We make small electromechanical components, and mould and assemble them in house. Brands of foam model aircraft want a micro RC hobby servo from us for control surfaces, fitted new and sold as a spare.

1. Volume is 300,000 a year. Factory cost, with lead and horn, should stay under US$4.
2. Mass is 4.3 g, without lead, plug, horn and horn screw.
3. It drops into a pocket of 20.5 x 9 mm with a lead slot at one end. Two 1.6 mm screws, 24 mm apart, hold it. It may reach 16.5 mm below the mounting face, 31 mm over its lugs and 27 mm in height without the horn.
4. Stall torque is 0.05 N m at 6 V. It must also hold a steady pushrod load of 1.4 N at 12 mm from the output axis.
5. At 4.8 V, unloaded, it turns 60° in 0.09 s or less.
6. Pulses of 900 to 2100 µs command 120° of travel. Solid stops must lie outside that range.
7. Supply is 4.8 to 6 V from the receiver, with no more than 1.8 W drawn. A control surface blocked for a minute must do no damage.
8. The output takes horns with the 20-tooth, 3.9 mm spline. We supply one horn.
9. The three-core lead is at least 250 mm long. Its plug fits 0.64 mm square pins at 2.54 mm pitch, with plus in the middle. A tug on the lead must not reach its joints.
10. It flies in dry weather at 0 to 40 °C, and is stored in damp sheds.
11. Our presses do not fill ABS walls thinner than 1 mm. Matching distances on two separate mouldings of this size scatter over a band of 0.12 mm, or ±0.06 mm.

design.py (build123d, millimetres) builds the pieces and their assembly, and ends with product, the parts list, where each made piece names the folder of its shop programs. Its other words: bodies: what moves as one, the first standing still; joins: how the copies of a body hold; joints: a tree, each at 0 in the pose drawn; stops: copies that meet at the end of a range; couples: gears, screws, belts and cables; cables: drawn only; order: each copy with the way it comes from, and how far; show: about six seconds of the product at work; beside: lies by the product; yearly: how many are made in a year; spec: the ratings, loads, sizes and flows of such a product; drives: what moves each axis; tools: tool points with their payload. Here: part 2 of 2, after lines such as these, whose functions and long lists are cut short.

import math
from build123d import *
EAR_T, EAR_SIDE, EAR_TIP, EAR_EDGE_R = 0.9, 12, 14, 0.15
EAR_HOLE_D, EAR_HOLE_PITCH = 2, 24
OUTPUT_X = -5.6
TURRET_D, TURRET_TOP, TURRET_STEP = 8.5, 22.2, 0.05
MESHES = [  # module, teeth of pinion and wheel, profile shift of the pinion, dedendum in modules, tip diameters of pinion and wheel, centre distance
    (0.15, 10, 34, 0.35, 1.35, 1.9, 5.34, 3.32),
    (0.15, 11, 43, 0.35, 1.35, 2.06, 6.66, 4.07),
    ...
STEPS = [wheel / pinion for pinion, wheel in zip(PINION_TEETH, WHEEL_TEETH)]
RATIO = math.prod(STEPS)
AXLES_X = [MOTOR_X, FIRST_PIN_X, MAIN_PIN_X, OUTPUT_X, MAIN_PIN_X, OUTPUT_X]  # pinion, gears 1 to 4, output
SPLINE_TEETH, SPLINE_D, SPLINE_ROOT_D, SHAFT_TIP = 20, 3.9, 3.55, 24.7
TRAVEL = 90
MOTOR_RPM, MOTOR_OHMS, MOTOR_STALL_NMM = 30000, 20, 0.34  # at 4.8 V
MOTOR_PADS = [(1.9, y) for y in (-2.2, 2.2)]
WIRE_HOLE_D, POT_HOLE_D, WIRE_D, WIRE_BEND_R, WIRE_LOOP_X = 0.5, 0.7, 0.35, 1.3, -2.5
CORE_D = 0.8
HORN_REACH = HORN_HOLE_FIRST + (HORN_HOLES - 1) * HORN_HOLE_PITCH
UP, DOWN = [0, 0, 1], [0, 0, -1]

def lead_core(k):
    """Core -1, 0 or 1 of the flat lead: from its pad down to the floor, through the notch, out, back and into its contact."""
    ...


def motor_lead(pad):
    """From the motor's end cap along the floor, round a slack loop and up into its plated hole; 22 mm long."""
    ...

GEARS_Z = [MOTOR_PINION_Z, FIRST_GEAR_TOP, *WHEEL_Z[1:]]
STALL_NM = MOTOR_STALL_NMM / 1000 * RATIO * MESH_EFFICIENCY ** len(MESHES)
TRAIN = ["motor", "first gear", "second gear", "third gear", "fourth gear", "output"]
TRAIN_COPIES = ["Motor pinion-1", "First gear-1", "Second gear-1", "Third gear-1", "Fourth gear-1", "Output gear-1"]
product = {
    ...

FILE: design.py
    "joins": [
        ["Motor can-1", "Middle case-1", "press"],
        ["Potentiometer body-1", "Middle case-1", "press"],
        ["First pin-1", "Middle case-1", "press"],
        ["Main pin-1", "Middle case-1", "press"],
        ["Motor pinion-1", "Motor shaft-1", "press"],
        ["Output gear-1", "Potentiometer shaft-1", "press"],
        ["Potentiometer body-1", "Control board-1", "solder"],
    ],
    "joints": [
        {"name": "output", "type": "hinge", "on": "case", "moves": "output", "at": [OUTPUT_X, 0, TURRET_TOP], "axis": UP, "range": [-TRAVEL, TRAVEL]},
        # The third gear idles on the output's own shaft, but its turns are counted against the case
        *[{"name": name, "type": "hinge", "on": "case", "moves": name, "at": [x, 0, z], "axis": UP} for name, x, z in zip(TRAIN[:5], AXLES_X, GEARS_Z)],
    ],
    "stops": [{"joint": "output", "at": end, "between": ["Output gear-1", "Upper cover-1"]} for end in (-TRAVEL, TRAVEL)],
    "couples": [{"follows": TRAIN[k], "drive": TRAIN[k + 1], "ratio": -STEPS[k], "between": TRAIN_COPIES[k:k + 2]} for k in reversed(range(len(MESHES)))],
    "drives": [{"joint": "output", "by": ["Motor can-1", "Motor shaft-1"], "rated": round(STALL_NM / 3, 3), "peak": round(STALL_NM, 4), "speed": round(MOTOR_RPM * 6 / RATIO), "brake": False}],
    # The tool point is the outer hole of the horn once that is fitted, and the payload is the pushrod's steady force there
    "tools": [{"on": "Output gear-1", "at": [OUTPUT_X + HORN_REACH, 0, SHAFT_TIP], "payload_kg": 0.14}],
    # Rails: 4.8 to 6 V from the receiver by the red and brown cores, 7 mA idle and 0.3 A at most, feeds the H-bridge (DRV8837, 1.8 A);
    # 3.3 V from the regulator (TLV76733), 7 mA, feeds the controller (PIC12F1501), the bridge's logic and the potentiometer.
    # Motor: the bridge's two outputs, by its red and blue leads. Potentiometer: 3.3 V, ground and the controller's AN1, by its three pins.
    # Current: the bridge returns through a 0.33 ohm shunt, read on AN2 in each pulse. The controller trims the duty to hold the motor
    # to 0.24 A, and to 0.1 A (0.2 W, 20 K in the can) once the output has been blocked for a second.
    # It starts each move at 80 % duty, and shorts the motor's leads until the motor stands before it reverses.
    # Command: a pulse of 900 to 2100 us on the orange core, to RA0. There is no brake or stop button: cutting the supply ends the drive.
    # The controller takes the maker's position loop through the board's pads before the board is wired
    "cables": [
        *[{"d": CORE_D, "finish": f"{colour} plastic", "through": lead_core(k)} for k, colour in zip((-1, 0, 1), ("#f0a818", "#d8281e", "#6a4034"))],
        *[{"d": WIRE_D, "finish": f"{colour} plastic", "through": motor_lead(pad)} for pad, colour in zip(MOTOR_PADS, ("red", "blue"))],
    ],
    "beside": ["Horn-1", "Horn screw-1", "Plug housing-1", "Plug contact-1", "Plug contact-2", "Plug contact-3"],
    # Teeth, pins, shaft, collars and the output's neck get silicone grease. While shaft and output gear go in, the fixture backs the
    # potentiometer and holds its rotor at neutral with a D pin from below. The board comes with its lead on. The motor's slack leads are
    # soldered to it outside the case, red to the pad at -y; then it is seated, and the potentiometer's pins are soldered on its open face.
    "order": [
        {"put": ["Middle case-1"]},
        {"group": "motor", "steps": [{"put": ["Motor can-1", "Motor shaft-1"]}, {"put": ["Motor pinion-1"], "from": UP, "travel": 3}]},
        {"put": ["@motor"], "from": DOWN, "travel": 15},
        {"put": ["Potentiometer body-1", "Potentiometer rotor-1"], "from": DOWN, "travel": 14},
        {"put": ["Potentiometer shaft-1", "First pin-1"], "from": UP, "travel": 6},
        {"group": "main pin", "steps": [{"put": ["Main pin-1"]}, {"put": ["Second gear-1"], "from": DOWN, "travel": 4}]},
        {"put": ["@main pin"], "from": UP, "travel": 9},
        *[{"put": [copy], "from": UP, "travel": 9} for copy in ("First gear-1", *TRAIN_COPIES[3:])],
        {"put": ["Upper cover-1"], "from": UP, "travel": 13},
        {"put": ["Control board-1"], "from": DOWN, "travel": 8},
        {"put": ["Lower cover-1"], "from": DOWN, "travel": 9},
        {"put": ["Case screw-1", "Case screw-2"], "from": DOWN, "travel": 18},
        {"put": ["Plug housing-1", "Plug contact-1", "Plug contact-2", "Plug contact-3"], "from": UP, "travel": 5},
        {"put": ["Horn-1", "Horn screw-1"], "from": UP, "travel": 25},
    ],
    "spec": {
        "grams": 4.3,
        "size": [2 * EAR_TIP, None, SHAFT_TIP],
        "volts": 6,
        "watts": 1.8,
        "mates": [["Upper cover-1", f"holes {EAR_HOLE_PITCH}"]],
        "loads": [{"joint": "output", "newton_metres": 0.05}],
    },
    "show": [
        {"move": {"output": 60}, "seconds": 1},
        {"move": {"output": -60}, "seconds": 1.5},
        {"move": {"output": 85}, "seconds": 1.5},
        {"move": {"output": -85}, "seconds": 1.5},
        {"move": {"output": 0}, "seconds": 1},
    ],
}
